**Background**

A young company places greeting robots in property developers' sales offices. It needs a countertop reception robot with a head, a torso and two arms that gesture. The first units must reach users soon, and details will change once guests have met them. This is a premium product: looks and reliability come before unit cost.

**Goals**

- Listen, speak, see the guest and show a face on a screen.
- Face a guest anywhere up to 90° to either side within 2 s, nod, and raise a hand above the shoulder to wave or point. The arms carry nothing.
- Keep working after a guest twists the head or torso with 10 N in each hand, or holds an arm.
- Let a technician reach the electronics with hand tools while the robot stays on its counter.
- Show no screw heads on face or chest.

**Constraints**

- Volume: 50 a year.
- Counter space: 250 × 220 mm. Height with the head level: 500 mm. Mass: 3.5 kg.
- Supply: a certified 12 V adapter. The robot may draw 54 W at most.
- Loads: 100 N down on the crown, 100 N on the chest, a 100 N slap on the stop control, and 23 N sideways at an arm's tip.
- A finger caught between moving parts may feel 15 N at most.
- Staff need a stop control that halts all motion without restarting the computer.
- Counters can be drilled. Fitters use M5 screws from below.
- Environment: a dry lobby at 25 °C, ten hours a day.
- The maker is a small-batch product workshop with machining, sheet metal, plastics, printing, joinery and finishing. Outside firms supply castings, mouldings, springs, plating and electronics.

---

**What guests do to it**

The gestures are light work; the guests set the loads.

- A push of 100 N on the chest, 270 mm above the counter, puts 100 × 0.222 = 22 N·m on the waist bearings.
- A twist with 10 N in each hand gives about 1.5 N·m at the 152 mm wide head and 1.6 N·m at the 159 mm wide torso.
- A sideways pull of 23 N near an arm's tip, 144 mm below the shoulder, gives 3.3 N·m.

**Decisions**

1. **Screw it to the counter.** To stand loose against the chest push, on feet 78 mm behind the centre, it would need 27 / 0.078 = 346 N of weight, about 35 kg. The limit is 3.5 kg. Two M5 screws from below therefore enter threaded steel bushes in a 3 mm steel base plate. The bushes bear on the counter, so the screws do not bend the plate.

2. **Five axes.** Waist and head each turn ±60°, which gives 120° to either side. The head nods 10° down and 20° up. Each arm swings 20° back and 130° forward from one shoulder axis. Elbows would add motors and leads for an arm that only waves.

3. **Hollow waist and neck, with the motors beside them.** Mounting the torso straight on a servo is simpler, but its 5.9 mm spline would see over 1,000 MPa under the chest push, and leads could not pass through the centre.
   - The waist hub runs in two 30 × 42 × 7 bearings, 17 mm apart between centres. Each takes 22 / 0.017 = 1.3 kN, against a static rating near 2.9 kN.
   - The waist bore is 16 mm and the neck bore 14 mm. The neck passes the video plug, which is 11 × 6.5 mm in section.
   - Both gear pairs are 1:1. The servos turn ±90° and the joints need ±64° to their stops, so a 2:1 reduction would run out of travel.
   - The pedestal is only 38 mm high, so the waist servo is a low-profile one, 25.4 mm tall, standing in a window of the base plate.

4. **Drives sized for motion, protected against guests.**

| Axis | Needed | Stored limit | Stall |
|---|---|---|---|
| Waist | about 0.09 N·m (2 kg at 65 mm radius, 60°/s in 0.1 s) | 0.35 | 1.0 |
| Head turn | about 0.03 N·m (0.54 kg at 50 mm, 120°/s in 0.1 s) | 0.12 | 0.4 |
| Nod | under 0.16 N·m to hold (0.54 kg, 30 mm off balance) | 0.3 | 1.0 |
| Shoulder | about 0.03 N·m to hold (0.13 kg at 26 mm) | 0.15 | 0.4 |

   A guest's twist exceeds the stall torque at waist and neck. A pinion fixed to the horn would pass it into the servo's gears. Each acetal pinion is instead clamped dry by a disc spring and slips. At the waist, 0.25 × 82 N × 27.3 mm = 0.56 N·m, and friction in the pinion's bore raises this to about 0.65. The neck slips at about 0.21 N·m. Hard stops on the joint side take the rest of a twist.

   The arms use a C-spring between servo and shaft. It drives without play up to 0.2 N·m, gives 18° each way, and brings the arm back after a knock. A held arm leads its servo along at the 0.15 N·m limit. The nod drive has no such protection yet.

5. **A metal frame inside thin shells.** Load-bearing shells would save a piece, but then the robot could not be opened without losing its structure. A folded channel of 1.5 mm aluminium, 108 mm wide and 191 mm high, is closed to a box by a 3 mm foot and the shoulder deck. The 2 mm shells hang on it. Six screws from behind release the front shell and uncover the boards.

6. **Shoulders that keep pulls out of the servo.** An 8 mm stainless shaft runs in two flanged bearings with centres 11 mm apart. The 23 N pull loads each with 23 × 144 / 11 = 300 N. The flanges lie on opposite ends of the bracket, so an axial pull goes into the bracket.

7. **A neck slot with no finger gap.** A nodding head needs an opening under the chin. A shroud on the neck, of 44.5 mm radius about the nod axis, fills it with 1 mm of running gap. Chin and chest still close on each other. The nod limit keeps the servo's force there to 0.3 / 0.035 = 8.6 N, and the head's weight can add up to 0.16 / 0.035 = 4.6 N.

8. **Face, voice and light.** A smoked pane covers a 4 inch display. The camera lens is let into the pane. Two speakers sound through the rear shell. LEDs shine into the back edge of a blue ring round the chest panel, and a 2 mm ledge on that ring carries pushes on the panel.

9. **Two supplies, one stop.** The 12 V inlet feeds a 5 V converter for computer, display, sound and lights, and a 6 V converter for the servos. The stop button cuts only the servo feed. Supply, stop and waist-servo leads rise through the waist; head leads pass through the neck; the arms have no wires.

**Making fifty a year**

- Torso, head and arm shells: printed in resin, sanded and painted. Moulds would cost too much over fifty sets and would freeze shapes that are due to change. Threads are bonded brass inserts.
- Pedestal cover: gloss black ABS sheet, vacuum-formed. Its 19° walls release from the tool, and the sheet needs no paint.
- Inner brackets, deck, yoke and face frame: printed in ABS, with bearing seats reamed afterwards.
- Base plate, frame, frame foot and visor: laser-cut; the frame is then folded.
- Housings, hubs, shafts and gears: turned, then milled or hobbed. Bearing seats on the waist hub and the neck tube are cut in one chucking.
- Bought: servos, bearings, disc springs, computer, display, camera, speakers and switches.

**Putting it together**

1. Set the inserts. Build both clutches on their horns and check the slip torque with a gauge.
2. Fit jack panel, waist drive and stand to the base plate, then the waist with its bearings. Slide the servo mount into mesh and screw it down. Thread the leads up through the waist hub and fit the cover.
3. Bolt on the frame and mount the boards.
4. Build the neck on the deck, fit the deck, then both shoulders.
5. Fit nod servo and head carrier. Pull the head leads through, video lead first. Add face, head shell and ear caps.
6. Close the torso and attach the arms with two set screws each.

**Check against the brief**

- Listen, speak, see, show a face and nod: met in equipment. How well it hears a guest in a busy lobby is to be tested.
- Face a guest at 90° in 2 s: met, even from one side to the other. The head then turns 120° and the waist 60° in 1 s each, which leaves a second for ramps.
- Hand above the shoulder: met, by 156 × sin 40° = 100 mm.
- Counter space: met by the pedestal, 218 × 189 mm with the stop button. A raised arm reaches out beyond it, above the counter.
- Height: met, about 445 mm with the head level and 456 mm looking fully up.
- Mass: met by estimate. The parts add up to about 3.1 kg, which is over the 2.7 kg that I aimed at but under the limit.
- Power: to be tested. With all servos stalled it comes to (1.8 + 2.6) A × 12 V = 53 W, which leaves only 1 W.
- Fixing with M5 from below: met, by two bushes with 7.4 mm of thread each.
- No screws on face or chest: met, as all of theirs enter from behind.
- Electronics reached on the counter: met for the boards, the computer and the head. Met also for the waist servo, the power jack and the switches, though with more work. With the front shell and the power board off and the waist leads unplugged, four screws free the torso from the waist hub. Four more free the pedestal cover, whose 71 mm hole passes the 70 mm waist flange. Jack and switches then come out backwards. Once the waist is unbolted and lifted out, the servo follows, its 48 mm pinion rising through a 52 mm opening in the stand. The base plate stays screwed down.
- Stop control: it leaves the computer running, which is met. Halting all motion is to be tested: there are no brakes, so a raised arm or the head may sink when its servo loses power. An axis that sinks needs a brake or a balancing spring.
- Twisted head or torso: to be tested. Dry friction varies, so each clutch must slip within 0.5–0.8 N·m at the waist and 0.16–0.27 N·m at the neck. The position sensors lie ahead of the clutches, so both joints must find their stops again after a forced move.
- Held arm: to be tested.
- Finger force: to be tested. It rests on a limit stored in the servo.
- 100 N on the crown: to be tested, once the nod drive is protected. It drives the nod servo backwards to a hard stop, since that axis has no clutch. With the head level that is 100 × 0.041 = 4.1 N·m, against a stall torque of 1.0. A slip clutch or a spring like the arms' must be added there before release; the model has neither yet. Stress across the print layers in the head is estimated at 13 MPa, against about 18 MPa.
- 100 N on the stop button: to be tested. The corner of the switch cut-out is estimated at 16 MPa, against the same 18.
- 100 N on the chest, and 23 N at an arm: to be tested. Estimates are 16 and 13 MPa in resin that springs back up to about 30.
- Ten hours at 25 °C: to be tested. The processor runs up to 6 W × 4 K/W = 24 K hotter than the air inside.
- Unit cost: not costed.

Unscrewed, the robot lifts its front feet at 30.4 × 78 / 400 = 6 N on the face. It must not be used loose on a public counter.

design.py (build123d, millimetres) builds the pieces and their assembly, and ends with product, the parts list, where each made piece names the folder of its shop programs. Its other words: bodies: what moves as one, the first standing still; joins: how the copies of a body hold; joints: a tree, each at 0 in the pose drawn; couples: gears, screws, belts and cables; cables: drawn only; order: each copy with the way it comes from, and how far; show: about six seconds of the product at work; yearly: how many are made in a year; spec: the ratings, loads, sizes and flows of such a product; drives: what moves each axis; tools: tool points with their payload. Part 1 of 4:

FILE: design.py
"""Countertop reception robot: pedestal, turning torso, two paddle arms and a head that turns and nods."""
import functools
import math

from build123d import *


# ---------------------------------------------------------------- axes and pose
WAIST_Z, NECK_Z, NOD_Z, SHOULDER_Z = 40, 320, 372, 287
WAIST_POSE, NECK_POSE, NOD_POSE = -20, 18, 6
WAIST_RANGE, NECK_RANGE = 60, 60  # each way
NOD_DOWN, NOD_UP, ARM_BACK, ARM_FORWARD = 10, 20, 20, 130
OVERRUN, NOD_OVERRUN = 4, 3  # hard stops lie this far beyond the controller's limits

# ---------------------------------------------------------------- fits and fasteners
WALL, GAP, LEAD_IN = 2.5, 0.3, 0.5
CLEAR = {2: 2.4, 2.5: 2.9, 3: 3.4, 4: 4.5}  # ISO 273 clearance holes
INSERT_LENGTH = {2.5: 4, 3: 5}  # heat-set inserts; the hole is d + 1
INSERT_DEPTH = {2.5: 5.5, 3: 7}
BOND = 0.1  # inserts in resin are bonded, with this much play for the epoxy
TAPPING_D, TAPPING_L, TAPPING_PILOT = 2.5, 8, 2  # a mini servo's holes lie too near its case for inserts: its screws form their own thread
BOSS_D, WELL_D, WELL_FLOOR, RIB = 10, 6.6, 3, 2.4  # screw bosses, and the wells that sink a screw's head
SINK_D = 6.8  # countersink for ISO 10642 M3
WASHER_D, WASHER_T = 7, 0.5  # ISO 7089 M3
PIN_D, STOP_HEAD_D = 3, 5.5  # ISO 2338 stop pin, and the head of an ISO 4762 M3 stop screw
TIE_D = 3.4  # holes for cable ties
JOURNAL_PLAY = 0.02  # journals lie this far under their bearings' bores, and slide in by hand
SEAT_PRESS, PRINTED_PRESS = 0.02, 0.03  # outer rings are pressed into aluminium, and into reamed ABS
FAR = 120  # runs out of any shell

# ---------------------------------------------------------------- bought units
SERVO_X, SERVO_W, SERVO_H = (-10, 30), 20, 25.4  # standard servo, low profile: case about its shaft
SERVO_LUG_X, SERVO_LUG_Z, SERVO_HOLE_D = (-17, 37), (-8.5, -6), 4.2
SERVO_HOLES = [(x, y) for x in (-14, 34) for y in (-5, 5)]  # standard servo pattern, 48 x 10
MINI_X, MINI_W, MINI_H = (-7, 23), 13, 30
MINI_LUG_X, MINI_LUG_Z = (-13, 29), (-8, -6)
MINI_HOLES = [(-10, 0), (26, 0)]  # mini servo pattern, 36 apart
SPLINE_D, MINI_SPLINE_D, SPLINE_SUNK = 5.9, 4.9, 3  # 25-tooth output splines
HORN_D, HORN_T, HORN_FACE, HORN_PCD, HORN_PILOT = 20, 3, 4.5, 14, 6
MINI_HORN_W, MINI_HORN_HOLES = 10, [(0, -7.5), (0, 7.5)]
LEAD_UP = 3  # a servo's lead leaves this far above the bottom of its case
LEAD_SLOT = (4, 3)  # width and depth of the slot in which lead and grommet pass a servo's seat
WAIST_BEARING, NECK_BEARING = (30, 42, 7), (20, 27, 4)  # 6806 and 6704: bore, outside, width
ARM_BEARING, ARM_BEARING_FLANGE = (8, 16, 5), (18, 1)  # F688
NOD_BEARING, NOD_BEARING_FLANGE = (4, 8, 3), (9.2, 0.6)  # MF84
COMPUTER_W, COMPUTER_H = 56, 85
COMPUTER_HOLES = [(x, y) for x in (-24.5, 24.5) for y in (-19, 39)]  # Raspberry Pi pattern, 49 x 58
PROCESSOR_AT, PROCESSOR_W, PROCESSOR_T = (4, 13), 15, 2.4
COOLER_W, COOLER_BASE, COOLER_FINS, COOLER_H, FAN_T, FAN_HUB_D, FAN_BLADES = 30, 2, 9, 8, 7, 14, 7
HEADER_AT, HEADER_PITCH, HEADER_ROWS, HEADER_KEY = (24.5, 10), 2.54, 20, 17  # 2 x 20 pin header; the key pin is clipped off, and its way in the plug is blanked
HEADER_BASE, HEADER_PIN, HEADER_PLUG_H, HEADER_GRIP = 2.5, (0.64, 6), 14, 0.04
POWER_PORT, VIDEO_PORT, SOUND_PORT = 31, 16.5, -11.5  # along the computer's edge: USB-C, micro HDMI and 3.5 mm jack
DISPLAY_W, DISPLAY_H, DISPLAY_T, DISPLAY_GLASS = 98, 60, 9, 4
VIDEO_PLUG, VIDEO_SHELL = (11, 6.5, 20), (6.4, 2.8, 5.5)  # micro HDMI, type D: its moulding is 12.8 across corners, and passes the neck tube
VIDEO_SOCKET, DISPLAY_SOCKET = (-8, 15), (4, 4)  # on the display's back: mouth of the video socket, which faces down, and the supply socket
CAMERA_W, CAMERA_H, CAMERA_HOLES = 30, 14, [(-11.5, 0), (11.5, 0)]
MIC_D, MIC_T = 10, 5
SPEAKER_W, SPEAKER_T, SPEAKER_PITCH, SPEAKER_CONE, SPEAKER_DEPTH = 40, 3.5, 32, 35, 16
STRIP_W, STRIP_T, STRIP_LEDS, STRIP_LED = 5, 0.3, 72, (3.8, 1.2, 1.2)  # side-view LED strip, 120 a metre
JACK_D, JACK_L, ROCKER_CUT, ROCKER_L, STOP_D, STOP_L = 8, 13, (19.2, 12.9), 17, 16, 28
MUSHROOM_D, MUSHROOM_H = 24, 24  # the stop button's head stands 5 proud of the cover's foot, and 2 when it is latched
BOARD_T = 1.6

# ---------------------------------------------------------------- pedestal
FOOT_D, FOOT_H, FEET_AT = 12, 1.5, [(52, 78), (94, 44)]  # at the plate's rim
PLATE_T = 3
COUNTER_HOLES, COUNTER_THREAD = [(-70, -40), (70, -40)], 5  # for two screws from under the counter
PLATE_TOP = FOOT_H + PLATE_T
BUSH_D, BUSH_FLANGE_D, BUSH_FLANGE_T, BUSH_Z = 14, 18, 3, 0.1  # each screw draws a threaded bush onto the counter, once the feet have given by BUSH_Z
PEDESTAL_HALF, PEDESTAL_FULLNESS, PEDESTAL_SLOPE = (109, 92), 3.6, 19
PEDESTAL_EDGE_Z, PEDESTAL_EDGE_R, PEDESTAL_TOP = 30.5, 5, 38
PEDESTAL_CROWN = [(36.6, 0.88), (37.6, 0.74), (PEDESTAL_TOP, 0.58)]  # height, and share of the width at the edge
COVER_SHEET, COVER_WALL = 3, 2.2  # the sheet thins as it is drawn
COVER_HOLE, COVER_PCD = 71, 83
BAY_HALF, BAY_Y, BAY_TOP, BAY_FOOT, BAY_CORNER = 38, 73, 33, 18, 5  # recess for jack and switches
BAY_WALL, ROCKER_CLIP = 4, 1.5  # the wall takes a slap on the stop button; it is thinned to WALL where the rocker's clips catch
JACK_X, ROCKER_X, STOP_X, SWITCH_Z = -26, -4, 21, 20
BAY_SCREWS, GROUND_POST = [(-16, 61), (6, 61)], (-58, 22)
FOOT_BOSS_H = 7.6  # takes an insert from below

# ---------------------------------------------------------------- waist
WAIST_MODULE, WAIST_TEETH, GEAR_W = 1.5, 30, 6
WAIST_CENTRES = WAIST_MODULE * WAIST_TEETH
WAIST_SERVO_Z = FOOT_H + 0.4 + SERVO_H  # the servo stands in a window of the plate
WAIST_RECESS = 3.5  # the horn sits this deep in the pinion
WAIST_GEAR_Z = WAIST_SERVO_Z + HORN_FACE - WAIST_RECESS
STAND_FLOOR, STAND_TOP, STAND_D, STAND_RING, STAND_LEG = 3.6, 37, 93, 57, 10
MOUNT_X, MOUNT_HALF, MOUNT_PILLAR = WAIST_CENTRES + sum(SERVO_X) / 2, 13, 9
TIE_BRIDGE = (-9, 34)
MOUNT_SCREWS, MOUNT_EAR_T, MOUNT_SLIDE = [(MOUNT_X, -28), (MOUNT_X, 28)], 4.5, 1  # the mount slides this far each way, to set the gears' mesh
CABLE_GATE, LEAD_GATE = (-3, 17), (5, 9)  # opening in the ring, from x to x; width and height of the servo lead's arch
WAIST_HOUSING_Z, WAIST_HOUSING_H, WAIST_HOUSING_D = 35.5, 24, 48
WAIST_SPIGOT_D, WAIST_FLANGE_D, WAIST_FLANGE_T, WAIST_FLANGE_PCD = 50, 70, 4, 60
WAIST_SHOULDER_D, WAIST_LAND_D = 33, 39  # bear on the inner and the outer rings only
HUB_Z, HUB_TOP, HUB_BORE, HUB_FLANGE_D, HUB_FLANGE_T = 33, 68, 16, 48, 7.5
HUB_PCD, HUB_END_PCD, HUB_END_THREAD, HUB_PILOT_D, HUB_PILOT_H = 38, 23, 8, 22, 2.5
WAIST_PIN_R, WAIST_PIN_AT, WAIST_PIN_L, WAIST_STOP_TOP, WAIST_STOP_SWEEP = 17.5, 200, 12, 27, 25
END_PLAY = 0.1

# ---------------------------------------------------------------- torso
TORSO_ROWS = [(39.5, 52, 50, 2.6), (44, 57, 53, 2.7), (52, 60.5, 55, 2.8), (66, 64.5, 57, 3), (90, 70.5, 60, 3), (113, 75.5, 62, 3), (140, 80.8, 64, 3), (200, 85, 65, 3),
              (250, 85, 64, 3), (280, 81, 60, 3), (296, 76.5, 55, 3), (307, 70.5, 47, 2.8), (313, 59, 39, 2.6), (317, 44, 33, 2.3), (319, 28, 28, 2)]  # height, half width, half depth, fullness
TORSO_FLAT = 79.5  # both sides are flat where the arms pass
TORSO_WALL = 2
SKIRT_NOTCH_W, SKIRT_NOTCH_H = 1.5, 6  # marks straight ahead
COLLAR_D, ARM_HUB_D, RUNNING_GAP = 50, 40, 1
PANEL_LINE = [(0, 293.5), (20, 293), (36, 290.5), (46, 282), (51, 267), (53, 245), (53.3, 220), (52, 185), (49, 146), (44.5, 110), (39.5, 84), (33.5, 70.5), (22, 64.3), (0, 63)]
GUIDE_W = 3.2  # the blue outline
GUIDE_Y, GUIDE_BAR, GUIDE_T = -43, 14, 2.4  # seat plane and bars of the light guide
GUIDE_EDGE_Y, GUIDE_SKIRT = -47, 1.2  # the edge that the LEDs shine into, and the skirt behind it that carries their strip
PANEL_Y = GUIDE_EDGE_Y - GUIDE_T
GUIDE_LEDGE, GUIDE_RIB, GUIDE_EAR_T = 2, (2, 4.5), 4  # the ledge that the panel lies on all round, the rib along each edge of a bar, and the ears
STRIP_END_Z = 150  # the strip's ends meet on the robot's left
GUIDE_EARS, PANEL_BOSSES = [(55, 276), (59.5, 235), (58, 170), (48.5, 95)], [(25, 235), (25, 95)]
SHELL_BOSSES = [(40, 304, 90), (69, 190, 0), (50, 56, 0)]  # x, z, direction of the rib
LIP_T, LIP_H = 1.6, 3
SHELL_MOUNTS = [(34, 78), (34, 250)]  # rear shell to frame
SPEAKER_X, SPEAKER_Y, SPEAKER_Z = 23, 47, 205
SLOT_W, SLOT_PITCH, GRILLE_D, VENT_L, VENT_X, VENT_ROWS = 2.2, 5, 32, 24, 15, [(95, 8), (262, 6)]
NECK_LUG_W, NECK_LUG_R, NECK_LUG_Z = 6, 21.5, (311, 315)

# ---------------------------------------------------------------- frame and boards
FRAME_T, FRAME_R, FRAME_HALF, SPINE_Y, FRAME_FRONT, FRAME_TOP = 1.5, 1.5, 54, 26, -24, 262
FRAME_FOOT_T, FRAME_CORNER, FRAME_WINDOW_R = 3, 3, 5
FRAME_BOTTOM = HUB_TOP + FRAME_FOOT_T
TAB_X, TAB_BACK, TAB_SCREWS = 39, 22, [(x, y) for x in (-45, 45) for y in (-15, 15)]  # a tab at each end of each side: two on the foot, two under the deck
SPINE_HALF, SPINE_RELIEF = 48, 4.5
SIDE_WINDOWS = [((-14, 18), (88, 150)), ((-14, 18), (162, 245))]
SPINE_WINDOWS = [((-34, 34), (92, 122)), ((-36, -4), (140, 228))]
FRAME_TIES = [(-30, -8), (-30, -18), (30, -8), (30, -18)]
STANDOFF_D, STANDOFF_L = 4.2, 10
BOARD_Y = SPINE_Y + FRAME_T - STANDOFF_L
COMPUTER_AT, POWER_AT, SERVO_BOARD_AT, AUDIO_AT = (-20, 198), (0, 107), (30, 215), (30, 160)
POWER_SIZE, SMALL_SIZE, EAR_BOARD_SIZE, BOARD_MARGIN, BOARD_CORNER = (96, 48), (38, 50), (38, 24), 3.5, 2
BOARD_HOLE, SOCKET_H = 2.7, 7
POWER_SOCKETS = {"supply": (-35, -19), "stop": (-23, -18), "computer": (41.5, 12.5), "display": (41.5, 5), "audio": (33, 19.5), "servos": (41, -8)}
SERVO_SOCKETS = {"supply": (0, -18.5), "data": (0, 20.5), **{name: (11.5, 14 - 7 * k) for k, name in enumerate(("nod", "left", "neck", "right", "waist"))}}
AUDIO_SOCKETS = {"supply": (0, -20), "signal": (0, 20), "right": (-12, 12), "left": (12, 12), "chest": (-12, -12), "ears": (12, -12)}
EAR_SOCKETS = {"in": (12.5, 5.5), "on": (12.5, -5.5)}
EAR_HOLES = [(-14, -7), (-14, 7)]

# ---------------------------------------------------------------- deck and neck
DECK_HALF, DECK_T, DECK_CORNER = (69, 39), 6, 8
DECK_TOP = FRAME_TOP + DECK_T
DECK_NOTCHES, DECK_NOTCH_W = [(37, -32), (-26, -32)], 10  # servo leads are laid in from the front
DECK_VENT = (40, 28)  # half width and front edge of the bay through which warm air rises to the upper vents
NECK_MODULE, NECK_TEETH = 1, 32
NECK_CENTRES = NECK_MODULE * NECK_TEETH
NECK_SERVO_Z = DECK_TOP + MINI_LUG_Z[1]
NECK_GEAR_Z = NECK_SERVO_Z - HORN_FACE + HORN_T - GEAR_W
NECK_GEAR_HUB_D, NECK_GEAR_HUB_H = 28, 8
NECK_HOUSING_H, NECK_HOUSING_D, NECK_FLANGE_D, NECK_FLANGE_T, NECK_FLANGE_PCD = 40, 33, 49, 3, 42
NECK_SHOULDER_D, NECK_LAND_D = 22, 25  # bear on the inner and the outer rings only
TUBE_Z, TUBE_TOP, TUBE_BORE, TUBE_FLANGE_D, TUBE_FLANGE_T, TUBE_PCD = NECK_GEAR_Z - NECK_GEAR_HUB_H, 310, 14, 40, 5, 30
TUBE_PILOT_D, TUBE_PILOT_H, TUBE_FLAT, TUBE_SLOT = 18, 2, 9, 4
COLLAR_FLOOR, THROAT_HALF, THROAT_CORNER = 9, 16, 6  # above the torso the neck is flat at front and back: chin and nape stay 12 clear of it
YOKE_HALF, YOKE_CHEEK_T, YOKE_IDLE_X, YOKE_RIM = 14, 7, (-27, -22.6, -14), 4
YOKE_WAIST, YOKE_TIE_Z = (7, -34), -24  # half depth of both uprights, and the height below which the apron comes that near
YOKE_WEB_R = 3  # fillet between an upright and its web
# A shroud on the yoke, curved about the nod axis, fills the head's neck slot. The nape wall, the slot's sides and the chin pass it at RUNNING_GAP,
# and the carrier's apron slides inside its front lip. Angles are from straight down, positive toward the back.
SHROUD_R, SHROUD_T, SHROUD_FRONT, SHROUD_SIDE_R, SHROUD_SIDES = 44.5, 2, -45, 38, (-36, 60)
APRON_EDGE, NAPE = -25, (60, 63)
NAPE_STOP_HALF, NAPE_STOP_H, NAPE_STOP_SWEEP = 18, 4, 4  # inside the head, the nape wall lands on this ridge of the shroud when the head is pushed down
NOD_RIB_Y, NOD_RIB_T = 27, 4  # the shell's rib lands on the yoke when it is pushed back

# ---------------------------------------------------------------- slip clutches of waist and head turn
# Each pinion runs on a hub that is screwed to its servo's horn. A disc spring clamps the pinion's web, dry, between the hub and a washer that two flats key to the hub.
# A wrench at the torso slips the pinion at 0.65 N m, and one at the head at 0.21 N m, through any angle. Heights are from the face of the pinion that looks at the servo
CLUTCH_D, CLUTCH_PLAY, CLUTCH_WASHER_T, CLUTCH_SLIDE = 24, 0.08, 1, 0.2  # a pinion's bore and its play on the hub; a washer, and the play that it and the spring slide with
HORN_SEAT_D = HORN_D + 0.1
WAIST_DISC, WAIST_DISC_H = (20.4, 31.7, 0.4), 0.6  # preload spring for a 6002 bearing: bore, outside, thickness; its fitted height, of 1.1 free
WAIST_CLUTCH_FLANGE_D, WAIST_CLUTCH_H, WAIST_CLUTCH_FLATS, WAIST_WEB, WAIST_POCKET_D = 28, 4.5, 22, (1.5, 3.7), 33
CAP_T, CAP_PILOT_D, CAP_PILOT_H = 2, 8, 0.8  # the cap seats on the waist's hub, which sets the spring's height
NECK_DISC, NECK_DISC_H = (9.2, 18.8, 0.3), 0.4  # preload spring for a 626 bearing; its fitted height, of 0.65 free
NECK_CLUTCH_H, NECK_CLUTCH_BORE, NECK_CLUTCH_FLATS, NECK_WEB, NECK_WEB_D = 13, 4, 7, (GEAR_W, 8.5), (20, 28)
CLIP_D, CLIP_T, CLIP_GROOVE, CLIP_BACK, CLIP_LUG, CLIP_HOLE = 9, 1, (8.6, 1.1), 1.7, 3.3, 1.2  # DIN 471 9 x 1; its groove sets the height of the neck's spring
SHIM_D, SHIM_T = 15, 0.5  # DIN 988 9 x 15 x 0.5; it seats that spring all round, and keeps it out of the groove
WAIST_DISC_Z, NECK_DISC_Z = WAIST_WEB[1] + CLUTCH_WASHER_T, NECK_WEB[1] + CLUTCH_WASHER_T
NECK_FLATS_Z, CLIP_Z = NECK_WEB[1] - LEAD_IN, NECK_DISC_Z + NECK_DISC_H + SHIM_T
CLIP_GROOVE_Z = CLIP_Z + CLIP_T - CLIP_GROOVE[1]

# ---------------------------------------------------------------- shoulders and arms
ARM_X = 85
ARM_ROWS = [(131, 9.5, 9), (140, 11, 14), (160, 13, 18), (193, 17.3, 22), (227, 21, 24.5), (257, 22, 25), (280, 19.5, 23), (296, 13, 18.5), (304, 6.5, 11), (307.5, 2, 3.5)]  # height, thickness, half depth
ARM_FULLNESS, ARM_BEVEL_Z, ARM_BEVEL = 2.6, 143, 38
ARM_WALL, ARM_COVER_T, ARM_ROOM_Z, ARM_SCREWS = 2, 3, (150, 301.5), [(-11, 264), (11, 264), (0, 180)]
SHOULDER_SERVO_X = 47.5  # face of the servo's case
SADDLE_X, SADDLE_T, SADDLE_POST, SADDLE_KEY = SHOULDER_SERVO_X + MINI_LUG_Z[0], 6.5, 7, (54, 6)  # the deck's seat for a shoulder servo; its key locates the bracket
# Servo saver: the ends of a greased C-spring pinch two like lugs, one on the slip hub and one on the stub shaft. They drive without play up to 0.2 N m. A knock spreads the spring,
# to 0.34 N m where the shaft's lug meets the side of the hub's notch, and the spring then brings the arm back. The lugs slide on its ends, so servo and shaft may lie 0.8 out of line
SLIP_X, SLIP_L, SLIP_HUB_D, SLIP_FLANGE_T, SLIP_GRIP, SLIP_WELL_D = 48.5, 9.5, 24, 2.5, 2.3, 4
SAVER_D, SAVER_GIVE, SAVER_GAP = 28, 18, 0.5  # across both flanges; degrees each way; between hub and shaft
LUG_W, LUG_H, LUG_ROOT, LUG_RELIEF, NOTCH_ROOT = 8, 3.5, 9, 3, 5.5
SPRING_R, SPRING_T, SPRING_W, SPRING_PINCH, SPRING_FREE = 12.2, 0.8, 7, 0.1, 21  # it is rolled SPRING_FREE degrees further than it sits
SHAFT_X, SHAFT_FLANGE_T = SLIP_X + SLIP_FLANGE_T + LUG_H + SAVER_GAP, 2
SHAFT_END, SHAFT_NECK_D, SHAFT_FLAT, SHAFT_SLOT = 93, 10.5, 3.2, 4
BRACKET_X, BRACKET_END, BRACKET_WALL, BRACKET_BOSS_D = 62, 76, 4, 24  # a bearing's flange lies on each end
BRACKET_BACK, BRACKET_FLOOR, BRACKET_HEAD, BRACKET_ROOM = 50, 4, 12, 31
BRACKET_SCREWS = [(x, y) for x in (54, 64) for y in (-24.5, 24.5)]
SPACER_D, SPACER_T = 10.5, 1
ARM_HUB_X, ARM_HUB_BORE, ARM_HUB_BOSS_D = 70, 26, 13
ARM_HUB_SCREWS, ARM_HUB_WELL = [(9, 6.5), (5.5, -9.5)], (6, 3)  # through hub and cover into the shell, two above the axis and two below
ARM_STOP_R, ARM_STOP_THREAD, ARM_SET_X, ARM_SET_L = 16.5, 10, 81.5, 16
ARM_BEARING_X = BRACKET_X - ARM_BEARING_FLANGE[1], BRACKET_END + ARM_BEARING_FLANGE[1]
SLEEVE_X, SLEEVE_L = ARM_BEARING_X[0] + ARM_BEARING[2], ARM_BEARING_X[1] - ARM_BEARING_X[0] - 2 * ARM_BEARING[2]
ARM_MID = (ARM_FORWARD - ARM_BACK) / 2  # the arm stands this far forward when its servo is centred

# ---------------------------------------------------------------- head, about the nod axis
FACE_LINE = [(0, 72.5), (25, 70.3), (47, 64), (63, 54.5), (70.5, 40), (74.5, 16), (76, -8), (73, -23.5), (58, -34), (30, -44), (0, -47)]
FACE_Y, HEAD_MID = -48, 16
HEAD_ROWS = [(FACE_Y, 76, 60), (-32, 75.6, 59.5), (-12, 74, 57.8), (8, 71, 55), (27, 65, 50), (43, 54.5, 42), (55, 39, 30), (62, 22, 17), (65, 8, 6)]  # y, half width, half height
RIM_W, RIM_DEPTH, RIM_R, HEAD_WALL = 4, 7, 1.5, 2
CHIN_HALF = 29.5
SHROUD_HALF = CHIN_HALF - RUNNING_GAP
CHIN_BACK, SLOT_WALL_R, SLOT_WALL_TOP = (-35, -35), 35, -23  # rear corner of the chin; how far the neck slot's side walls reach in and up
EAR_Y, EAR_Z, EAR_D, EAR_SEAT_X, EAR_X, EAR_EDGE = -2, 15, 40, 74, 77.5, 2
EAR_BLEND = 18  # a 45 degree cone runs from each ear's seat into the shell
EAR_HOLE, EAR_RING_X, EAR_WALL, EAR_BARB, EAR_BARB_L, EAR_SLITS = 33, 63, 1, 0.5, 2.4, 6
KEY_H, KEY_X = 4, (67, 72.5)  # dark slot from the visor to each ear
KEY_LEAD = (5, 1)  # length and depth of the taper that finds the slot
VISOR_T, SCREEN_W, SCREEN_H, SCREEN_Z, CAMERA_Z, LENS_D = 2, 90, 53, 10, 53, 9
LENS_L = 10
MIC_Z, MIC_PORT, MIC_GROOVE = -32, 2, 3
MASK_Y = FACE_Y + VISOR_T
MASK_BACK, MASK_RIM_Y, CAMERA_Y = MASK_Y + 2.4, -39.5, FACE_Y + LENS_L + 0.4
MASK_SCREWS = [(55, -12), (55, 32)]
PAD_SIZE, PAD_T, PAD_SQUEEZED, PAD_X = (10, 52), 3, 2, 41
CARRIER_Y = MASK_BACK + DISPLAY_T + PAD_SQUEEZED
CARRIER_T, CARRIER_HALF, CARRIER_Z, CARRIER_WINDOW = 3, 60, (-20, 43), (48, 44)
CHEEK_X, CHEEK_T, CHEEK_R, CHEEK_ROOT = 28, 5, 15.5, (CARRIER_Z[0], 30)
HEAD_POSTS, HEAD_POST_Y = [(41, -13), (41, 37)], 18
WING_X, WING_Y = (46, 52), -10.5
PIVOT_L, PIVOT_THREAD = 12, 5

ADD, CUT, KEEP = Mode.ADD, Mode.SUBTRACT, Mode.INTERSECT


# ================================================================ features
def both(spots):
    """Each spot and its mirror image across x = 0."""
    return [(side * s[0], *s[1:]) for s in spots for side in (1, -1)]


def polar(r, angle):
    return r * math.cos(math.radians(angle)), r * math.sin(math.radians(angle))


def bolt_circle(pcd, count=4, first=45):
    return [polar(pcd / 2, first + 360 * k / count) for k in range(count)]


def corners(size, margin=0):
    return [(sx * (size[0] / 2 - margin), sy * (size[1] / 2 - margin)) for sx in (-1, 1) for sy in (-1, 1)]


def shifted(spots, by):
    return [(u + by[0], v + by[1]) for u, v in spots]


def span(half, mid=0):
    return mid - half, mid + half


def pull(sketch, axis, start, end, mode=ADD):
    """Extrudes a flat sketch along an axis. Its two coordinates are y z, x z or x y."""
    plane, way = {"x": (Plane.YZ.offset(start), (1, 0, 0)), "y": (Plane.XZ.offset(-start), (0, 1, 0)), "z": (Plane.XY.offset(start), (0, 0, 1))}[axis]
    extrude((plane * sketch).faces(), amount=end - start, dir=way, mode=mode)


def rounds(axis, spots, d, start, end, mode=ADD):
    with BuildSketch() as sketch:
        with Locations(*spots):
            Circle(d / 2)
    pull(sketch.sketch, axis, start, end, mode)


def holes(axis, spots, d, start, end):
    rounds(axis, spots, d, start, end, CUT)


def insert_holes(axis, spots, size, face, way, play=0):
    holes(axis, spots, size + 1 + play, face, face + way * INSERT_DEPTH[size])


def block(x, y, z, mode=ADD):
    with Locations((sum(x) / 2, sum(y) / 2, sum(z) / 2)):
        Box(abs(x[1] - x[0]), abs(y[1] - y[0]), abs(z[1] - z[0]), mode=mode)


def windows(spans, radius):
    """A flat sketch of rounded rectangles, each given by its two spans."""
    with BuildSketch() as sketch:
        for u, v in spans:
            with Locations((sum(u) / 2, sum(v) / 2)):
                RectangleRounded(u[1] - u[0], v[1] - v[0], radius)
    return sketch.sketch


def slots_at(spots, length, width, turn=0):
    with BuildSketch() as sketch:
        with Locations(*spots):
            SlotOverall(length, width, rotation=turn)
    return sketch.sketch


def sector(inner, outer, start, end):
    """A flat sketch of part of a ring, between two angles from straight down."""
    with BuildSketch() as sketch:
        Polygon((0, 0), *[polar(2 * outer, start + (end - start) * k / 4 - 90) for k in range(5)], align=None)
        Circle(outer, mode=KEEP)
        Circle(inner, mode=CUT)
    return sketch.sketch


def broken(profile):
    """A turned profile of (radius, z) corners; a third number chamfers that corner."""
    out = []
    for before, (r, z, *size), after in zip(profile[-1:] + profile, profile, profile[1:] + profile[:1]):
        for q in (before, after) if size else ():
            share = size[0] / math.dist((r, z), q[:2])
            out.append((r + (q[0] - r) * share, z + (q[1] - z) * share))
        out += [] if size else [(r, z)]
    return out


def turned(profile, mode=ADD):
    with BuildSketch(Plane.XZ) as sketch:
        Polygon(*broken(profile), align=None)
    revolve(sketch.sketch, Axis.Z, mode=mode)


@functools.cache
def gear_face(module, teeth):
    """20 degree involute teeth with 0.1 module of backlash, a tooth on +x."""
    pitch, angle = module * teeth / 2, math.radians(20)
    base, root, tip, foot = pitch * math.cos(angle), pitch - 1.25 * module, pitch + module, pitch - 0.9 * module
    involute = lambda r: math.tan(math.acos(base / r)) - math.acos(base / r)
    half = lambda r: math.degrees((math.pi / 2 - 0.1) / teeth + involute(pitch) - involute(r))
    radii, blend = [foot + (tip - foot) * k / 4 for k in range(5)], math.degrees(0.25 * module / root)
    with BuildSketch() as sketch:
        with BuildLine():
            for k in range(teeth):
                mid, step = 360 * k / teeth, 360 / teeth
                for side in (-1, 1):
                    Spline(polar(root, mid + side * (half(foot) + blend)), *[polar(r, mid + side * half(r)) for r in radii])
                ThreePointArc(*[polar(tip, mid + side * half(tip)) for side in (-1, 0, 1)])
                ThreePointArc(polar(root, mid + half(foot) + blend), polar(root, mid + step / 2), polar(root, mid + step - half(foot) - blend))
        make_face()
    return sketch.sketch


def tip_radius(module, teeth):
    return module * (teeth + 2) / 2


def hobbed(module, teeth, start):
    with BuildSketch() as gaps:
        Circle(tip_radius(module, teeth) + 1)
        add(gear_face(module, teeth), mode=CUT)
    pull(gaps.sketch, "z", start, start + GEAR_W, CUT)


# ================================================================ skin
def smooth(rows, count):
    """Rows at even steps, on curves that pass through the given ones and never overshoot them."""
    steps = [math.dist(a[:3], b[:3]) for a, b in zip(rows, rows[1:])]
    rates = [[(v - u) / h for u, v in zip(a, b)] for a, b, h in zip(rows, rows[1:], steps)]
    slopes = [rates[0], *([2 * p * q / (p + q) if p * q > 0 else 0 for p, q in zip(a, b)] for a, b in zip(rates, rates[1:])), rates[-1]]
    out = []
    for i in range(count):
        s, k = i * sum(steps) / (count - 1), 0
        while k < len(steps) - 1 and s > steps[k]:
            s, k = s - steps[k], k + 1
        t, h = s / steps[k], steps[k]
        out.append([(1 + 2 * t) * (1 - t) ** 2 * a + t * (1 - t) ** 2 * h * p + t * t * (3 - 2 * t) * b + t * t * (t - 1) * h * q
                    for a, b, p, q in zip(rows[k], rows[k + 1], slopes[k], slopes[k + 1])])
    return out


def inside(rows, wall):
    """The rows of the room inside a wall. It runs past the first row, and closes before the last."""
    out = []
    for k, (s, a, b, *rest) in enumerate(rows):
        p, q = rows[max(k - 1, 0)], rows[min(k + 1, len(rows) - 1)]
        lean = math.atan2((q[1] + q[2] - p[1] - p[2]) / 2, q[0] - p[0])
        along, across = (wall * math.sin(lean), wall * math.cos(lean)) if lean < 0 else (0, wall / math.cos(lean))
        out.append((s + along - (k == 0), a - across, b - across, *rest))
    return out if wall else rows


def oval(z, a, b, fullness, count=24):
    """A superellipse at height z: fullness 2 is an ellipse, 4 nearly a rounded box."""
    turns = [math.tau * (k / count + 0.25) for k in range(count)]
    reach = [(abs(math.cos(t)) ** fullness + abs(math.sin(t)) ** fullness) ** (-1 / fullness) for t in turns]
    points = [Vector(a * r * math.cos(t), b * r * math.sin(t), z) for t, r in zip(turns, reach)]
    return Wire([Edge.make_spline(points, periodic=True, parameters=list(range(count + 1)))])


def outline_points(line, inset=0, count=48):
    """Points at even steps round a symmetric outline, given by its right half from top to bottom."""
    curve = Edge.make_spline([Vector(*p) for p in line + [(-x, z) for x, z in line[-2:0:-1]]], periodic=True)
    return [curve.position_at(k / count) + curve.tangent_at(k / count).cross(Vector(0, 0, inset)) for k in range(count)]


def outline(line, inset=0, count=48):
    return Face(Wire([Edge.make_spline(outline_points(line, inset, count)[::-1], periodic=True)]))


def pedestal_half(z, inset=0):
    """Half width and half depth of the sloping wall at a height."""
    slope = math.radians(PEDESTAL_SLOPE)
    return [half - (z - FOOT_H) * math.tan(slope) - inset / math.cos(slope) for half in PEDESTAL_HALF]


@functools.cache
def pedestal_body(wall=0, bottom=FOOT_H):
    slope, radius = math.radians(PEDESTAL_SLOPE), PEDESTAL_EDGE_R - wall
    centre_z = PEDESTAL_EDGE_Z - PEDESTAL_EDGE_R * math.sin(slope)
    centre = [half - PEDESTAL_EDGE_R * math.cos(slope) for half in pedestal_half(PEDESTAL_EDGE_Z)]
    edge = [(centre_z + up, centre[0] + out, centre[1] + out) for out, up in (polar(radius, PEDESTAL_SLOPE + 14 * k) for k in range(5))]
    crown = [edge[-1]] + [(z - wall, centre[0] * share, centre[1] * share) for z, share in PEDESTAL_CROWN]
    side = [(bottom, *pedestal_half(bottom, wall)), edge[0]]
    lofts = [Solid.make_loft([oval(*row, PEDESTAL_FULLNESS, 32) for row in rows]) for rows in (side, edge, crown)]
    return lofts[0].fuse(*lofts[1:])


@functools.cache
def torso_body(wall=0):
    loft = Solid.make_loft([oval(*row) for row in inside(smooth(TORSO_ROWS, 36), wall)])
    return loft & Solid.make_box(2 * (TORSO_FLAT - wall), 2 * FAR, NOD_Z).translate((wall - TORSO_FLAT, -FAR, 0))


@functools.cache
def torso_seam(wall):
    """The torso's section where its shells meet, as a flat sketch in x z."""
    return Plane.XZ.to_local_coords((torso_body(wall) & Face.make_rect(2 * FAR, 2 * NOD_Z, Plane.XZ)).faces()[0])


@functools.cache
def head_body(wall=0):
    points, (_, wide, high) = outline_points(FACE_LINE, count=36), HEAD_ROWS[0]
    rings = [[Vector(p.X * a / wide, y, HEAD_MID + (p.Y - HEAD_MID) * b / high) for p in points] for y, a, b in inside(smooth(HEAD_ROWS, 14), wall)]
    return Solid.make_loft([Wire([Edge.make_spline(ring, periodic=True, parameters=list(range(len(ring) + 1)))]) for ring in rings])


@functools.cache
def arm_body(wall=0):
    """Both halves of the paddle's swell, about its flat side; heights from the shoulder axis."""
    return Solid.make_loft([oval(z - SHOULDER_Z, a - wall, b - wall, ARM_FULLNESS, 16) for z, a, b in smooth(ARM_ROWS, 22)] if not wall else
                           [oval(z - SHOULDER_Z, a, b, ARM_FULLNESS, 16) for z, a, b in inside(smooth(ARM_ROWS[:-1], 21), wall)]).translate((-LEAD_IN, 0, 0))


# ================================================================ pedestal
def plate_outline():
    return Face(oval(0, *pedestal_half(PLATE_TOP, COVER_WALL + 1), PEDESTAL_FULLNESS, 32))


STAND_SCREWS = bolt_circle(COVER_PCD)
PLATE_SCREWS, PLATE_THREADS = STAND_SCREWS + BAY_SCREWS, MOUNT_SCREWS + [GROUND_POST]


def plate_blank():
    with BuildSketch() as blank:
        add(plate_outline())
        with Locations((MOUNT_X, 0)):
            RectangleRounded(SERVO_X[1] - SERVO_X[0] + 2 * (LEAD_SLOT[1] + MOUNT_SLIDE), SERVO_W + 2, 2, mode=CUT)
        with Locations(*COUNTER_HOLES):
            Circle(BUSH_D / 2, mode=CUT)
    return blank.sketch


def make_ballast_plate():
    with BuildPart() as plate:
        pull(plate_blank(), "z", 0, PLATE_T)
        holes("z", PLATE_THREADS, 3, 0, PLATE_T)  # M3
        with Locations(*[Location((x, y, 0), (180, 0, 0)) for x, y in PLATE_SCREWS]):
            CounterSinkHole(CLEAR[3] / 2, SINK_D / 2, depth=PLATE_T, counter_sink_angle=90)
    return plate.part


BUSH_SHANK, BUSH_H = PLATE_TOP - BUSH_Z, PLATE_TOP - BUSH_Z + BUSH_FLANGE_T
COUNTER_BUSH = [(0, 0), ((BUSH_D - BOND) / 2, 0, LEAD_IN), ((BUSH_D - BOND) / 2, BUSH_SHANK), (BUSH_FLANGE_D / 2, BUSH_SHANK), (BUSH_FLANGE_D / 2, BUSH_H, LEAD_IN), (0, BUSH_H)]


def make_counter_bush():
    """Its shank passes the plate and bears on the counter, so the screw's pull never bends the plate; its flange holds the plate down."""
    with BuildPart() as bush:
        turned(COUNTER_BUSH)
        holes("z", [(0, 0)], COUNTER_THREAD, 0, BUSH_H)  # M5
    return bush.part


def make_pedestal_cover():
    with BuildPart() as cover:
        add(pedestal_body())
        add(pedestal_body(COVER_WALL, 0), mode=CUT)
        holes("z", [(0, 0)], COVER_HOLE, 0, WAIST_Z)
        holes("z", bolt_circle(COVER_PCD), CLEAR[3], 0, WAIST_Z)
        with BuildSketch() as bay:
            with Locations((0, BAY_Y + FAR / 2)):
                RectangleRounded(2 * BAY_HALF, FAR, BAY_CORNER)
        pull(bay.sketch, "z", 0, WAIST_Z, CUT)
    return cover.part


def make_jack_panel():
    half, height = BAY_HALF - GAP, (PLATE_TOP, BAY_TOP)
    with BuildPart() as panel:
        block(span(half), (BAY_Y - BAY_WALL, BAY_Y), height)
        block(span(half), (BAY_Y - BAY_FOOT, BAY_Y), (PLATE_TOP, PLATE_TOP + STAND_FLOOR))
        with BuildSketch() as cheek:
            Polygon((BAY_Y - BAY_FOOT, PLATE_TOP), (pedestal_half(PLATE_TOP, 1)[1], PLATE_TOP), (pedestal_half(BAY_TOP - 1, 1)[1], BAY_TOP - 1), (BAY_Y - WALL, BAY_TOP - 1), (BAY_Y - BAY_FOOT, PLATE_TOP + STAND_FLOOR), align=None)
        for side in (-1, 1):
            pull(cheek.sketch, "x", side * half, side * (half - WALL))
        rounds("z", BAY_SCREWS, BOSS_D - 1, PLATE_TOP, PLATE_TOP + FOOT_BOSS_H)
        insert_holes("z", BAY_SCREWS, 3, PLATE_TOP, 1)
        holes("y", [(JACK_X, SWITCH_Z)], JACK_D + 0.2, BAY_Y - BAY_WALL, BAY_Y)
        holes("y", [(STOP_X, SWITCH_Z)], STOP_D + 0.2, BAY_Y - BAY_WALL, BAY_Y)
        block(span(ROCKER_CUT[0] / 2, ROCKER_X), (BAY_Y - WALL, BAY_Y), span(ROCKER_CUT[1] / 2, SWITCH_Z), CUT)  # KCD1 rocker cut-out
        block(span(ROCKER_CUT[0] / 2 + ROCKER_CLIP, ROCKER_X), (BAY_Y - BAY_WALL, BAY_Y - WALL), span(ROCKER_CUT[1] / 2, SWITCH_Z), CUT)
    return panel.part


def make_waist_stand():
    floor_top, cover_z = PLATE_TOP + STAND_FLOOR, PEDESTAL_TOP - COVER_WALL
    stop = WAIST_RANGE + OVERRUN + math.degrees(math.asin(PIN_D / 2 / WAIST_PIN_R))
    with BuildPart() as stand:
        with BuildSketch() as legs:
            with PolarLocations(0, 2, 45, 180):
                Rectangle(STAND_D + 1, STAND_LEG)
            Circle(STAND_D / 2, mode=KEEP)
        pull(legs.sketch, "z", PLATE_TOP, cover_z)
        with BuildSketch() as seat:
            add(legs.sketch)
            Circle(STAND_RING / 2)
            Circle(WAIST_FLANGE_D / 2, mode=KEEP)
        pull(seat.sketch, "z", PLATE_TOP, STAND_TOP)
        holes("z", [(0, 0)], WAIST_SPIGOT_D + GAP, PLATE_TOP, STAND_TOP)
        block(CABLE_GATE, (0, STAND_RING / 2), (PLATE_TOP, STAND_TOP), CUT)
        rounds("z", [(0, 0)], STAND_D, PLATE_TOP, floor_top)
        with BuildSketch() as stops:
            for first in (WAIST_PIN_AT + stop, WAIST_PIN_AT - stop - WAIST_STOP_SWEEP):
                Polygon((0, 0), *[polar(STAND_RING / 2 - 1, first + turn) for turn in (0, WAIST_STOP_SWEEP)], align=None)
            Circle(WAIST_PIN_R - 2, mode=CUT)
        pull(stops.sketch, "z", floor_top, WAIST_STOP_TOP)
        holes("z", [(WAIST_CENTRES, 0)], 2 * tip_radius(WAIST_MODULE, WAIST_TEETH) + 4, PLATE_TOP, STAND_TOP)  # the pinion drops out through this
        block((STAND_LEG / 2, WAIST_CENTRES), span(LEAD_GATE[0] / 2), (PLATE_TOP, floor_top), CUT)
        block(span(TIE_D / 2 + 2, TIE_BRIDGE[0]), span(2, TIE_BRIDGE[1]), (floor_top, floor_top + 4))  # a cable tie passes under this
        block(span(TIE_D / 2, TIE_BRIDGE[0]), span(2, TIE_BRIDGE[1]), (floor_top, floor_top + 2), CUT)
        insert_holes("z", STAND_SCREWS, 3, PLATE_TOP, 1)
        insert_holes("z", bolt_circle(WAIST_FLANGE_PCD), 3, STAND_TOP, -1)
        insert_holes("z", bolt_circle(COVER_PCD), 3, cover_z, -1)
    return stand.part

def make_servo_mount():
    lug_z, half = WAIST_SERVO_Z + SERVO_LUG_Z[0], (SERVO_X[1] - SERVO_X[0]) / 2 + GAP
    with BuildPart() as mount:
        with BuildSketch() as base:
            with Locations((MOUNT_X, 0)):
                RectangleRounded(2 * (half + MOUNT_PILLAR), 2 * MOUNT_HALF, 3)
        pull(base.sketch, "z", PLATE_TOP, lug_z)
        pull(windows([(span(BOSS_D / 2 + MOUNT_SLIDE, MOUNT_X), span(MOUNT_SCREWS[1][1] + BOSS_D / 2))], 3), "z", PLATE_TOP, PLATE_TOP + MOUNT_EAR_T)
        pull(slots_at(MOUNT_SCREWS, CLEAR[3] + 2 * MOUNT_SLIDE, CLEAR[3]), "z", PLATE_TOP, PLATE_TOP + MOUNT_EAR_T, CUT)
        block(span(half, MOUNT_X), span(SERVO_W / 2 + GAP), (PLATE_TOP, lug_z), CUT)
        block((0, MOUNT_X), span(LEAD_GATE[0] / 2), (PLATE_TOP, LEAD_GATE[1]), CUT)
        pull(slots_at([(WAIST_CENTRES + SERVO_X[0], 0)], 2 * LEAD_SLOT[1], LEAD_SLOT[0]), "z", PLATE_TOP, lug_z, CUT)
        insert_holes("z", shifted(SERVO_HOLES, (WAIST_CENTRES, 0)), 3, lug_z, -1)
    return mount.part


# ================================================================ turned pieces: profiles run up the outside and down the bore
def housing_profile(bearing, land, height, spigot, flange_z, flange_d, flange_t, body):
    seat, width, c = (bearing[1] - SEAT_PRESS) / 2, bearing[2], LEAD_IN
    return [(spigot / 2, 0, c), (spigot / 2, flange_z), (flange_d / 2, flange_z, c), (flange_d / 2, flange_z + flange_t, c), (body / 2, flange_z + flange_t), (body / 2, height, c),
            (seat, height, c), (seat, height - width), (land / 2, height - width), (land / 2, width), (seat, width), (seat, 0, c)]


def spindle_profile(bearing, shoulder_d, shoulder_z, top, flange_d, flange_t, pilot_d, pilot_h, bore):
    seat, c = (bearing[0] - JOURNAL_PLAY) / 2, LEAD_IN
    return [(seat, 0, c), (seat, shoulder_z), (shoulder_d / 2, shoulder_z), (shoulder_d / 2, top - flange_t), (flange_d / 2, top - flange_t, c), (flange_d / 2, top, c),
            (pilot_d / 2, top), (pilot_d / 2, top + pilot_h, c), (bore / 2, top + pilot_h, c), (bore / 2, 0, c)]


WAIST_HOUSING = housing_profile(WAIST_BEARING, WAIST_LAND_D, WAIST_HOUSING_H, WAIST_SPIGOT_D, STAND_TOP - WAIST_HOUSING_Z, WAIST_FLANGE_D, WAIST_FLANGE_T, WAIST_HOUSING_D)
NECK_HOUSING = housing_profile(NECK_BEARING, NECK_LAND_D, NECK_HOUSING_H, NECK_HOUSING_D, DECK_T, NECK_FLANGE_D, NECK_FLANGE_T, NECK_HOUSING_D)
WAIST_HUB = spindle_profile(WAIST_BEARING, WAIST_SHOULDER_D, WAIST_HOUSING_Z + WAIST_HOUSING_H - HUB_Z, HUB_TOP - HUB_Z, HUB_FLANGE_D, HUB_FLANGE_T, HUB_PILOT_D, HUB_PILOT_H, HUB_BORE)
NECK_TUBE = spindle_profile(NECK_BEARING, NECK_SHOULDER_D, FRAME_TOP + NECK_HOUSING_H - TUBE_Z, TUBE_TOP - TUBE_Z, TUBE_FLANGE_D, TUBE_FLANGE_T, TUBE_PILOT_D, TUBE_PILOT_H, TUBE_BORE)
CLUTCH_R, CAP_STEP = (CLUTCH_D - CLUTCH_PLAY) / 2, WAIST_DISC_Z + WAIST_DISC_H - WAIST_CLUTCH_H
WAIST_PINION = [(tip_radius(WAIST_MODULE, WAIST_TEETH), 0), (tip_radius(WAIST_MODULE, WAIST_TEETH), GEAR_W, LEAD_IN), (WAIST_POCKET_D / 2, GEAR_W, 0.3), (WAIST_POCKET_D / 2, WAIST_WEB[1]),
                (CLUTCH_D / 2, WAIST_WEB[1]), (CLUTCH_D / 2, WAIST_WEB[0], 0.3), (WAIST_CLUTCH_FLANGE_D / 2 + GAP, WAIST_WEB[0]), (WAIST_CLUTCH_FLANGE_D / 2 + GAP, 0, 0.3)]
WAIST_CLUTCH_HUB = [(WAIST_CLUTCH_FLANGE_D / 2, 0, 0.3), (WAIST_CLUTCH_FLANGE_D / 2, WAIST_WEB[0]), (CLUTCH_R, WAIST_WEB[0]), (CLUTCH_R, WAIST_CLUTCH_H, 0.3),
                    (CAP_PILOT_D / 2, WAIST_CLUTCH_H, 0.3), (CAP_PILOT_D / 2, WAIST_RECESS), (HORN_SEAT_D / 2, WAIST_RECESS), (HORN_SEAT_D / 2, 0, LEAD_IN)]
WAIST_CLUTCH_CAP = [((CAP_PILOT_D - CLUTCH_PLAY) / 2, -CAP_PILOT_H, 0.2), ((CAP_PILOT_D - CLUTCH_PLAY) / 2, 0), ((WAIST_DISC[0] - CLUTCH_SLIDE) / 2, 0, 0.3), ((WAIST_DISC[0] - CLUTCH_SLIDE) / 2, CAP_STEP),
                    (CLUTCH_D / 2, CAP_STEP), (CLUTCH_D / 2, CAP_T), (HORN_PILOT / 2, CAP_T), (HORN_PILOT / 2, -CAP_PILOT_H, 0.2)]
NECK_PINION = [(tip_radius(NECK_MODULE, NECK_TEETH), 0), (tip_radius(NECK_MODULE, NECK_TEETH), GEAR_W, LEAD_IN), (NECK_WEB_D[1] / 2, GEAR_W), (NECK_WEB_D[1] / 2, NECK_WEB[1], LEAD_IN),
               (NECK_WEB_D[0] / 2, NECK_WEB[1]), (NECK_WEB_D[0] / 2, NECK_WEB[0]), (CLUTCH_D / 2, NECK_WEB[0]), (CLUTCH_D / 2, 0, LEAD_IN)]
NECK_CLUTCH_HUB = [(CLUTCH_R, 0, 0.3), (CLUTCH_R, NECK_WEB[0], 0.3), (CLIP_D / 2, NECK_WEB[0]), (CLIP_D / 2, NECK_CLUTCH_H, LEAD_IN),
                   (NECK_CLUTCH_BORE / 2, NECK_CLUTCH_H), (NECK_CLUTCH_BORE / 2, HORN_T), (HORN_SEAT_D / 2, HORN_T), (HORN_SEAT_D / 2, 0, LEAD_IN)]
WAIST_GEAR_H, WAIST_GEAR_WEB = WAIST_HOUSING_Z - END_PLAY - WAIST_GEAR_Z, HUB_Z - WAIST_GEAR_Z
WAIST_GEAR = [(tip_radius(WAIST_MODULE, WAIST_TEETH), 0, LEAD_IN), (tip_radius(WAIST_MODULE, WAIST_TEETH), GEAR_W), (WAIST_SHOULDER_D / 2, GEAR_W), (WAIST_SHOULDER_D / 2, WAIST_GEAR_H),
              (WAIST_BEARING[0] / 2 + 0.025, WAIST_GEAR_H, 0.3), (WAIST_BEARING[0] / 2 + 0.025, WAIST_GEAR_WEB), (HUB_BORE / 2, WAIST_GEAR_WEB), (HUB_BORE / 2, 0, 1)]
NECK_GEAR_H = FRAME_TOP - TUBE_Z
NECK_GEAR = [(NECK_GEAR_HUB_D / 2, 0, LEAD_IN), (NECK_GEAR_HUB_D / 2, NECK_GEAR_HUB_H), (tip_radius(NECK_MODULE, NECK_TEETH), NECK_GEAR_HUB_H),
             (tip_radius(NECK_MODULE, NECK_TEETH), NECK_GEAR_HUB_H + GEAR_W), (NECK_SHOULDER_D / 2 + 0.75, NECK_GEAR_HUB_H + GEAR_W), (NECK_SHOULDER_D / 2 + 0.75, NECK_GEAR_H),
             (NECK_BEARING[0] / 2 + 0.025, NECK_GEAR_H, 0.3), (NECK_BEARING[0] / 2 + 0.025, 0, LEAD_IN)]
SHAFT_L, SHAFT_SHOULDER, SHAFT_R = SHAFT_END - SHAFT_X, ARM_BEARING_X[0] - SHAFT_X, (ARM_BEARING[0] - JOURNAL_PLAY) / 2
STUB_SHAFT = [(0, 0), (SAVER_D / 2, 0), (SAVER_D / 2, LUG_H + SHAFT_FLANGE_T, 0.3), (SHAFT_NECK_D / 2, LUG_H + SHAFT_FLANGE_T), (SHAFT_NECK_D / 2, SHAFT_SHOULDER), (SHAFT_R, SHAFT_SHOULDER),
              (SHAFT_R, SHAFT_L, 0.8), (0, SHAFT_L)]
SLIP_HUB = [(0, 0), (SAVER_D / 2, 0), (SAVER_D / 2, SLIP_FLANGE_T + LUG_H), (SLIP_HUB_D / 2, SLIP_FLANGE_T + LUG_H), (SLIP_HUB_D / 2, SLIP_L, LEAD_IN), (0, SLIP_L)]
SPRING_END = math.degrees(math.asin((LUG_W / 2 - SPRING_PINCH) / SPRING_R))
SLIP_SLOT, SLIP_SLOT_W = SHOULDER_SERVO_X + HORN_FACE - SLIP_X, MINI_HORN_W + 0.1
ARM_HUB_L, ARM_HUB_WEB = ARM_X - ARM_HUB_X, ARM_BEARING_X[1] + SPACER_T - ARM_HUB_X
ARM_HUB = [(ARM_HUB_D / 2, 0, LEAD_IN), (ARM_HUB_D / 2, ARM_HUB_L, LEAD_IN), (ARM_HUB_BOSS_D / 2, ARM_HUB_L), (ARM_HUB_BOSS_D / 2, SHAFT_END - ARM_HUB_X, LEAD_IN),
           (ARM_BEARING[0] / 2 + 0.015, SHAFT_END - ARM_HUB_X, 0.3), (ARM_BEARING[0] / 2 + 0.015, ARM_HUB_WEB, 0.3), (ARM_HUB_BORE / 2, ARM_HUB_WEB), (ARM_HUB_BORE / 2, 0, LEAD_IN)]
ARM_STOPS = [polar(ARM_STOP_R, -90 + side * ARM_MID) for side in (1, -1)]  # the left arm takes the first, the right arm the second
PIN_HOLE = PIN_D - 0.03


def make_waist_housing():
    with BuildPart() as housing:
        turned(WAIST_HOUSING)  # two seats 42 N7 for 6806 bearings
        holes("z", bolt_circle(WAIST_FLANGE_PCD), CLEAR[3], 0, WAIST_HOUSING_H)
    return housing.part


def make_waist_hub():
    top = HUB_TOP - HUB_Z
    with BuildPart() as hub:
        turned(WAIST_HUB)
        holes("z", bolt_circle(HUB_PCD), 4, top - HUB_FLANGE_T, top)  # M4
        holes("z", bolt_circle(HUB_END_PCD), 3, 0, HUB_END_THREAD)  # M3
        holes("z", bolt_circle(HUB_END_PCD), 2.5, 0, HUB_END_THREAD + 2)
    return hub.part


def make_waist_gear():
    with BuildPart() as gear:
        turned(WAIST_GEAR)
        hobbed(WAIST_MODULE, WAIST_TEETH, 0)
        holes("z", bolt_circle(HUB_END_PCD), CLEAR[3], 0, WAIST_GEAR_WEB)
        holes("z", [polar(WAIST_PIN_R, WAIST_PIN_AT)], PIN_HOLE, 0, WAIST_GEAR_H)
    return gear.part


def make_waist_pinion():
    with BuildPart() as pinion:
        turned(WAIST_PINION)
        hobbed(WAIST_MODULE, WAIST_TEETH, 0)
    return pinion.part


def key_flats(across, start, end):
    for side in (-1, 1):
        block(span(CLUTCH_D), (side * across / 2, side * CLUTCH_D), (start, end), CUT)


def keyed_washer(bore, flats, outside):
    with BuildPart() as washer:
        with BuildSketch() as hole:
            Circle((bore + CLUTCH_SLIDE) / 2)
            Rectangle(outside, flats + CLUTCH_SLIDE, mode=KEEP)
        rounds("z", [(0, 0)], outside, 0, CLUTCH_WASHER_T)
        pull(hole.sketch, "z", 0, CLUTCH_WASHER_T, CUT)
    return washer.part


def make_waist_clutch_hub():
    with BuildPart() as hub:
        turned(WAIST_CLUTCH_HUB)  # seat for the servo's 20 mm disc horn
        key_flats(WAIST_CLUTCH_FLATS, WAIST_RECESS, WAIST_CLUTCH_H)
        holes("z", bolt_circle(HORN_PCD), CLEAR[3], WAIST_RECESS, WAIST_CLUTCH_H)
    return hub.part


def make_waist_clutch_washer():
    return keyed_washer(CLUTCH_D, WAIST_CLUTCH_FLATS, WAIST_POCKET_D - 2 * GAP)


def make_waist_clutch_cap():
    with BuildPart() as cap:
        turned(WAIST_CLUTCH_CAP)
        with Locations(*[(x, y, CAP_T) for x, y in bolt_circle(HORN_PCD)]):
            CounterSinkHole(CLEAR[3] / 2, SINK_D / 2, counter_sink_angle=90)
    return cap.part


def make_neck_housing():
    with BuildPart() as housing:
        turned(NECK_HOUSING)  # two seats 27 N7 for 6704 bearings
        holes("z", bolt_circle(NECK_FLANGE_PCD), CLEAR[3], 0, NECK_HOUSING_H)
    return housing.part


def make_neck_tube():
    with BuildPart() as tube:
        turned(NECK_TUBE)
        holes("z", bolt_circle(TUBE_PCD), CLEAR[3], 0, TUBE_TOP - TUBE_Z)
        for side in (-1, 1):  # the gear's set screws sit in these, and hold the head when it is lifted
            block((side * TUBE_FLAT, side * TUBE_FLANGE_D), span(TUBE_FLANGE_D), span(TUBE_SLOT / 2, NECK_GEAR_HUB_H / 2), CUT)
    return tube.part


def make_neck_gear():
    with BuildPart() as gear:
        turned(NECK_GEAR)
        hobbed(NECK_MODULE, NECK_TEETH, NECK_GEAR_HUB_H)
        holes("x", [(0, NECK_GEAR_HUB_H / 2)], 3, *span(NECK_GEAR_HUB_D))  # M3 set screws
    return gear.part


def make_neck_pinion():
    with BuildPart() as pinion:
        turned(NECK_PINION)
        hobbed(NECK_MODULE, NECK_TEETH, 0)
    return pinion.part


def make_neck_clutch_hub():
    with BuildPart() as hub:
        turned(NECK_CLUTCH_HUB)  # seat for the servo's 20 mm two-arm horn
        add(ring(CLIP_GROOVE[0], CLUTCH_D, CLIP_GROOVE_Z, CLIP_Z + CLIP_T), mode=CUT)  # groove for DIN 471 9 x 1
        key_flats(NECK_CLUTCH_FLATS, NECK_FLATS_Z, NECK_CLUTCH_H)
        holes("z", MINI_HORN_HOLES, CLEAR[2], HORN_T, NECK_WEB[0])
    return hub.part


def make_neck_clutch_washer():
    return keyed_washer(CLIP_D, NECK_CLUTCH_FLATS, CLUTCH_D)


def make_stub_shaft():
    """The left one. Its slots lie ARM_MID from its lug, which puts the middle of the arm's swing on the middle of the servo's."""
    half = LUG_W / 2
    with BuildPart() as shaft:
        turned(STUB_SHAFT)  # journal for two F688 bearings
        block((-SAVER_D, LUG_ROOT), span(SAVER_D), (0, LUG_H), CUT)
        with BuildSketch() as flanks:
            Polygon((half - LEAD_IN, 0), (SAVER_D, 0), (SAVER_D, LUG_H), (half, LUG_H), (half, LEAD_IN), align=None)
            mirror(about=Plane.YZ)
        pull(flanks.sketch, "x", 0, SAVER_D, CUT)
        with BuildSketch() as slots:  # the arm hub's set screws sit in these
            with PolarLocations(SHAFT_FLAT, 2, -ARM_MID):
                Rectangle(SAVER_D, SAVER_D, align=(Align.MIN, Align.CENTER))
        pull(slots.sketch, "z", *span(SHAFT_SLOT / 2, ARM_SET_X - SHAFT_X), CUT)
    return shaft.part


def make_right_stub_shaft():
    with BuildPart() as shaft:
        mirror(make_stub_shaft(), Plane.XZ)
    return shaft.part
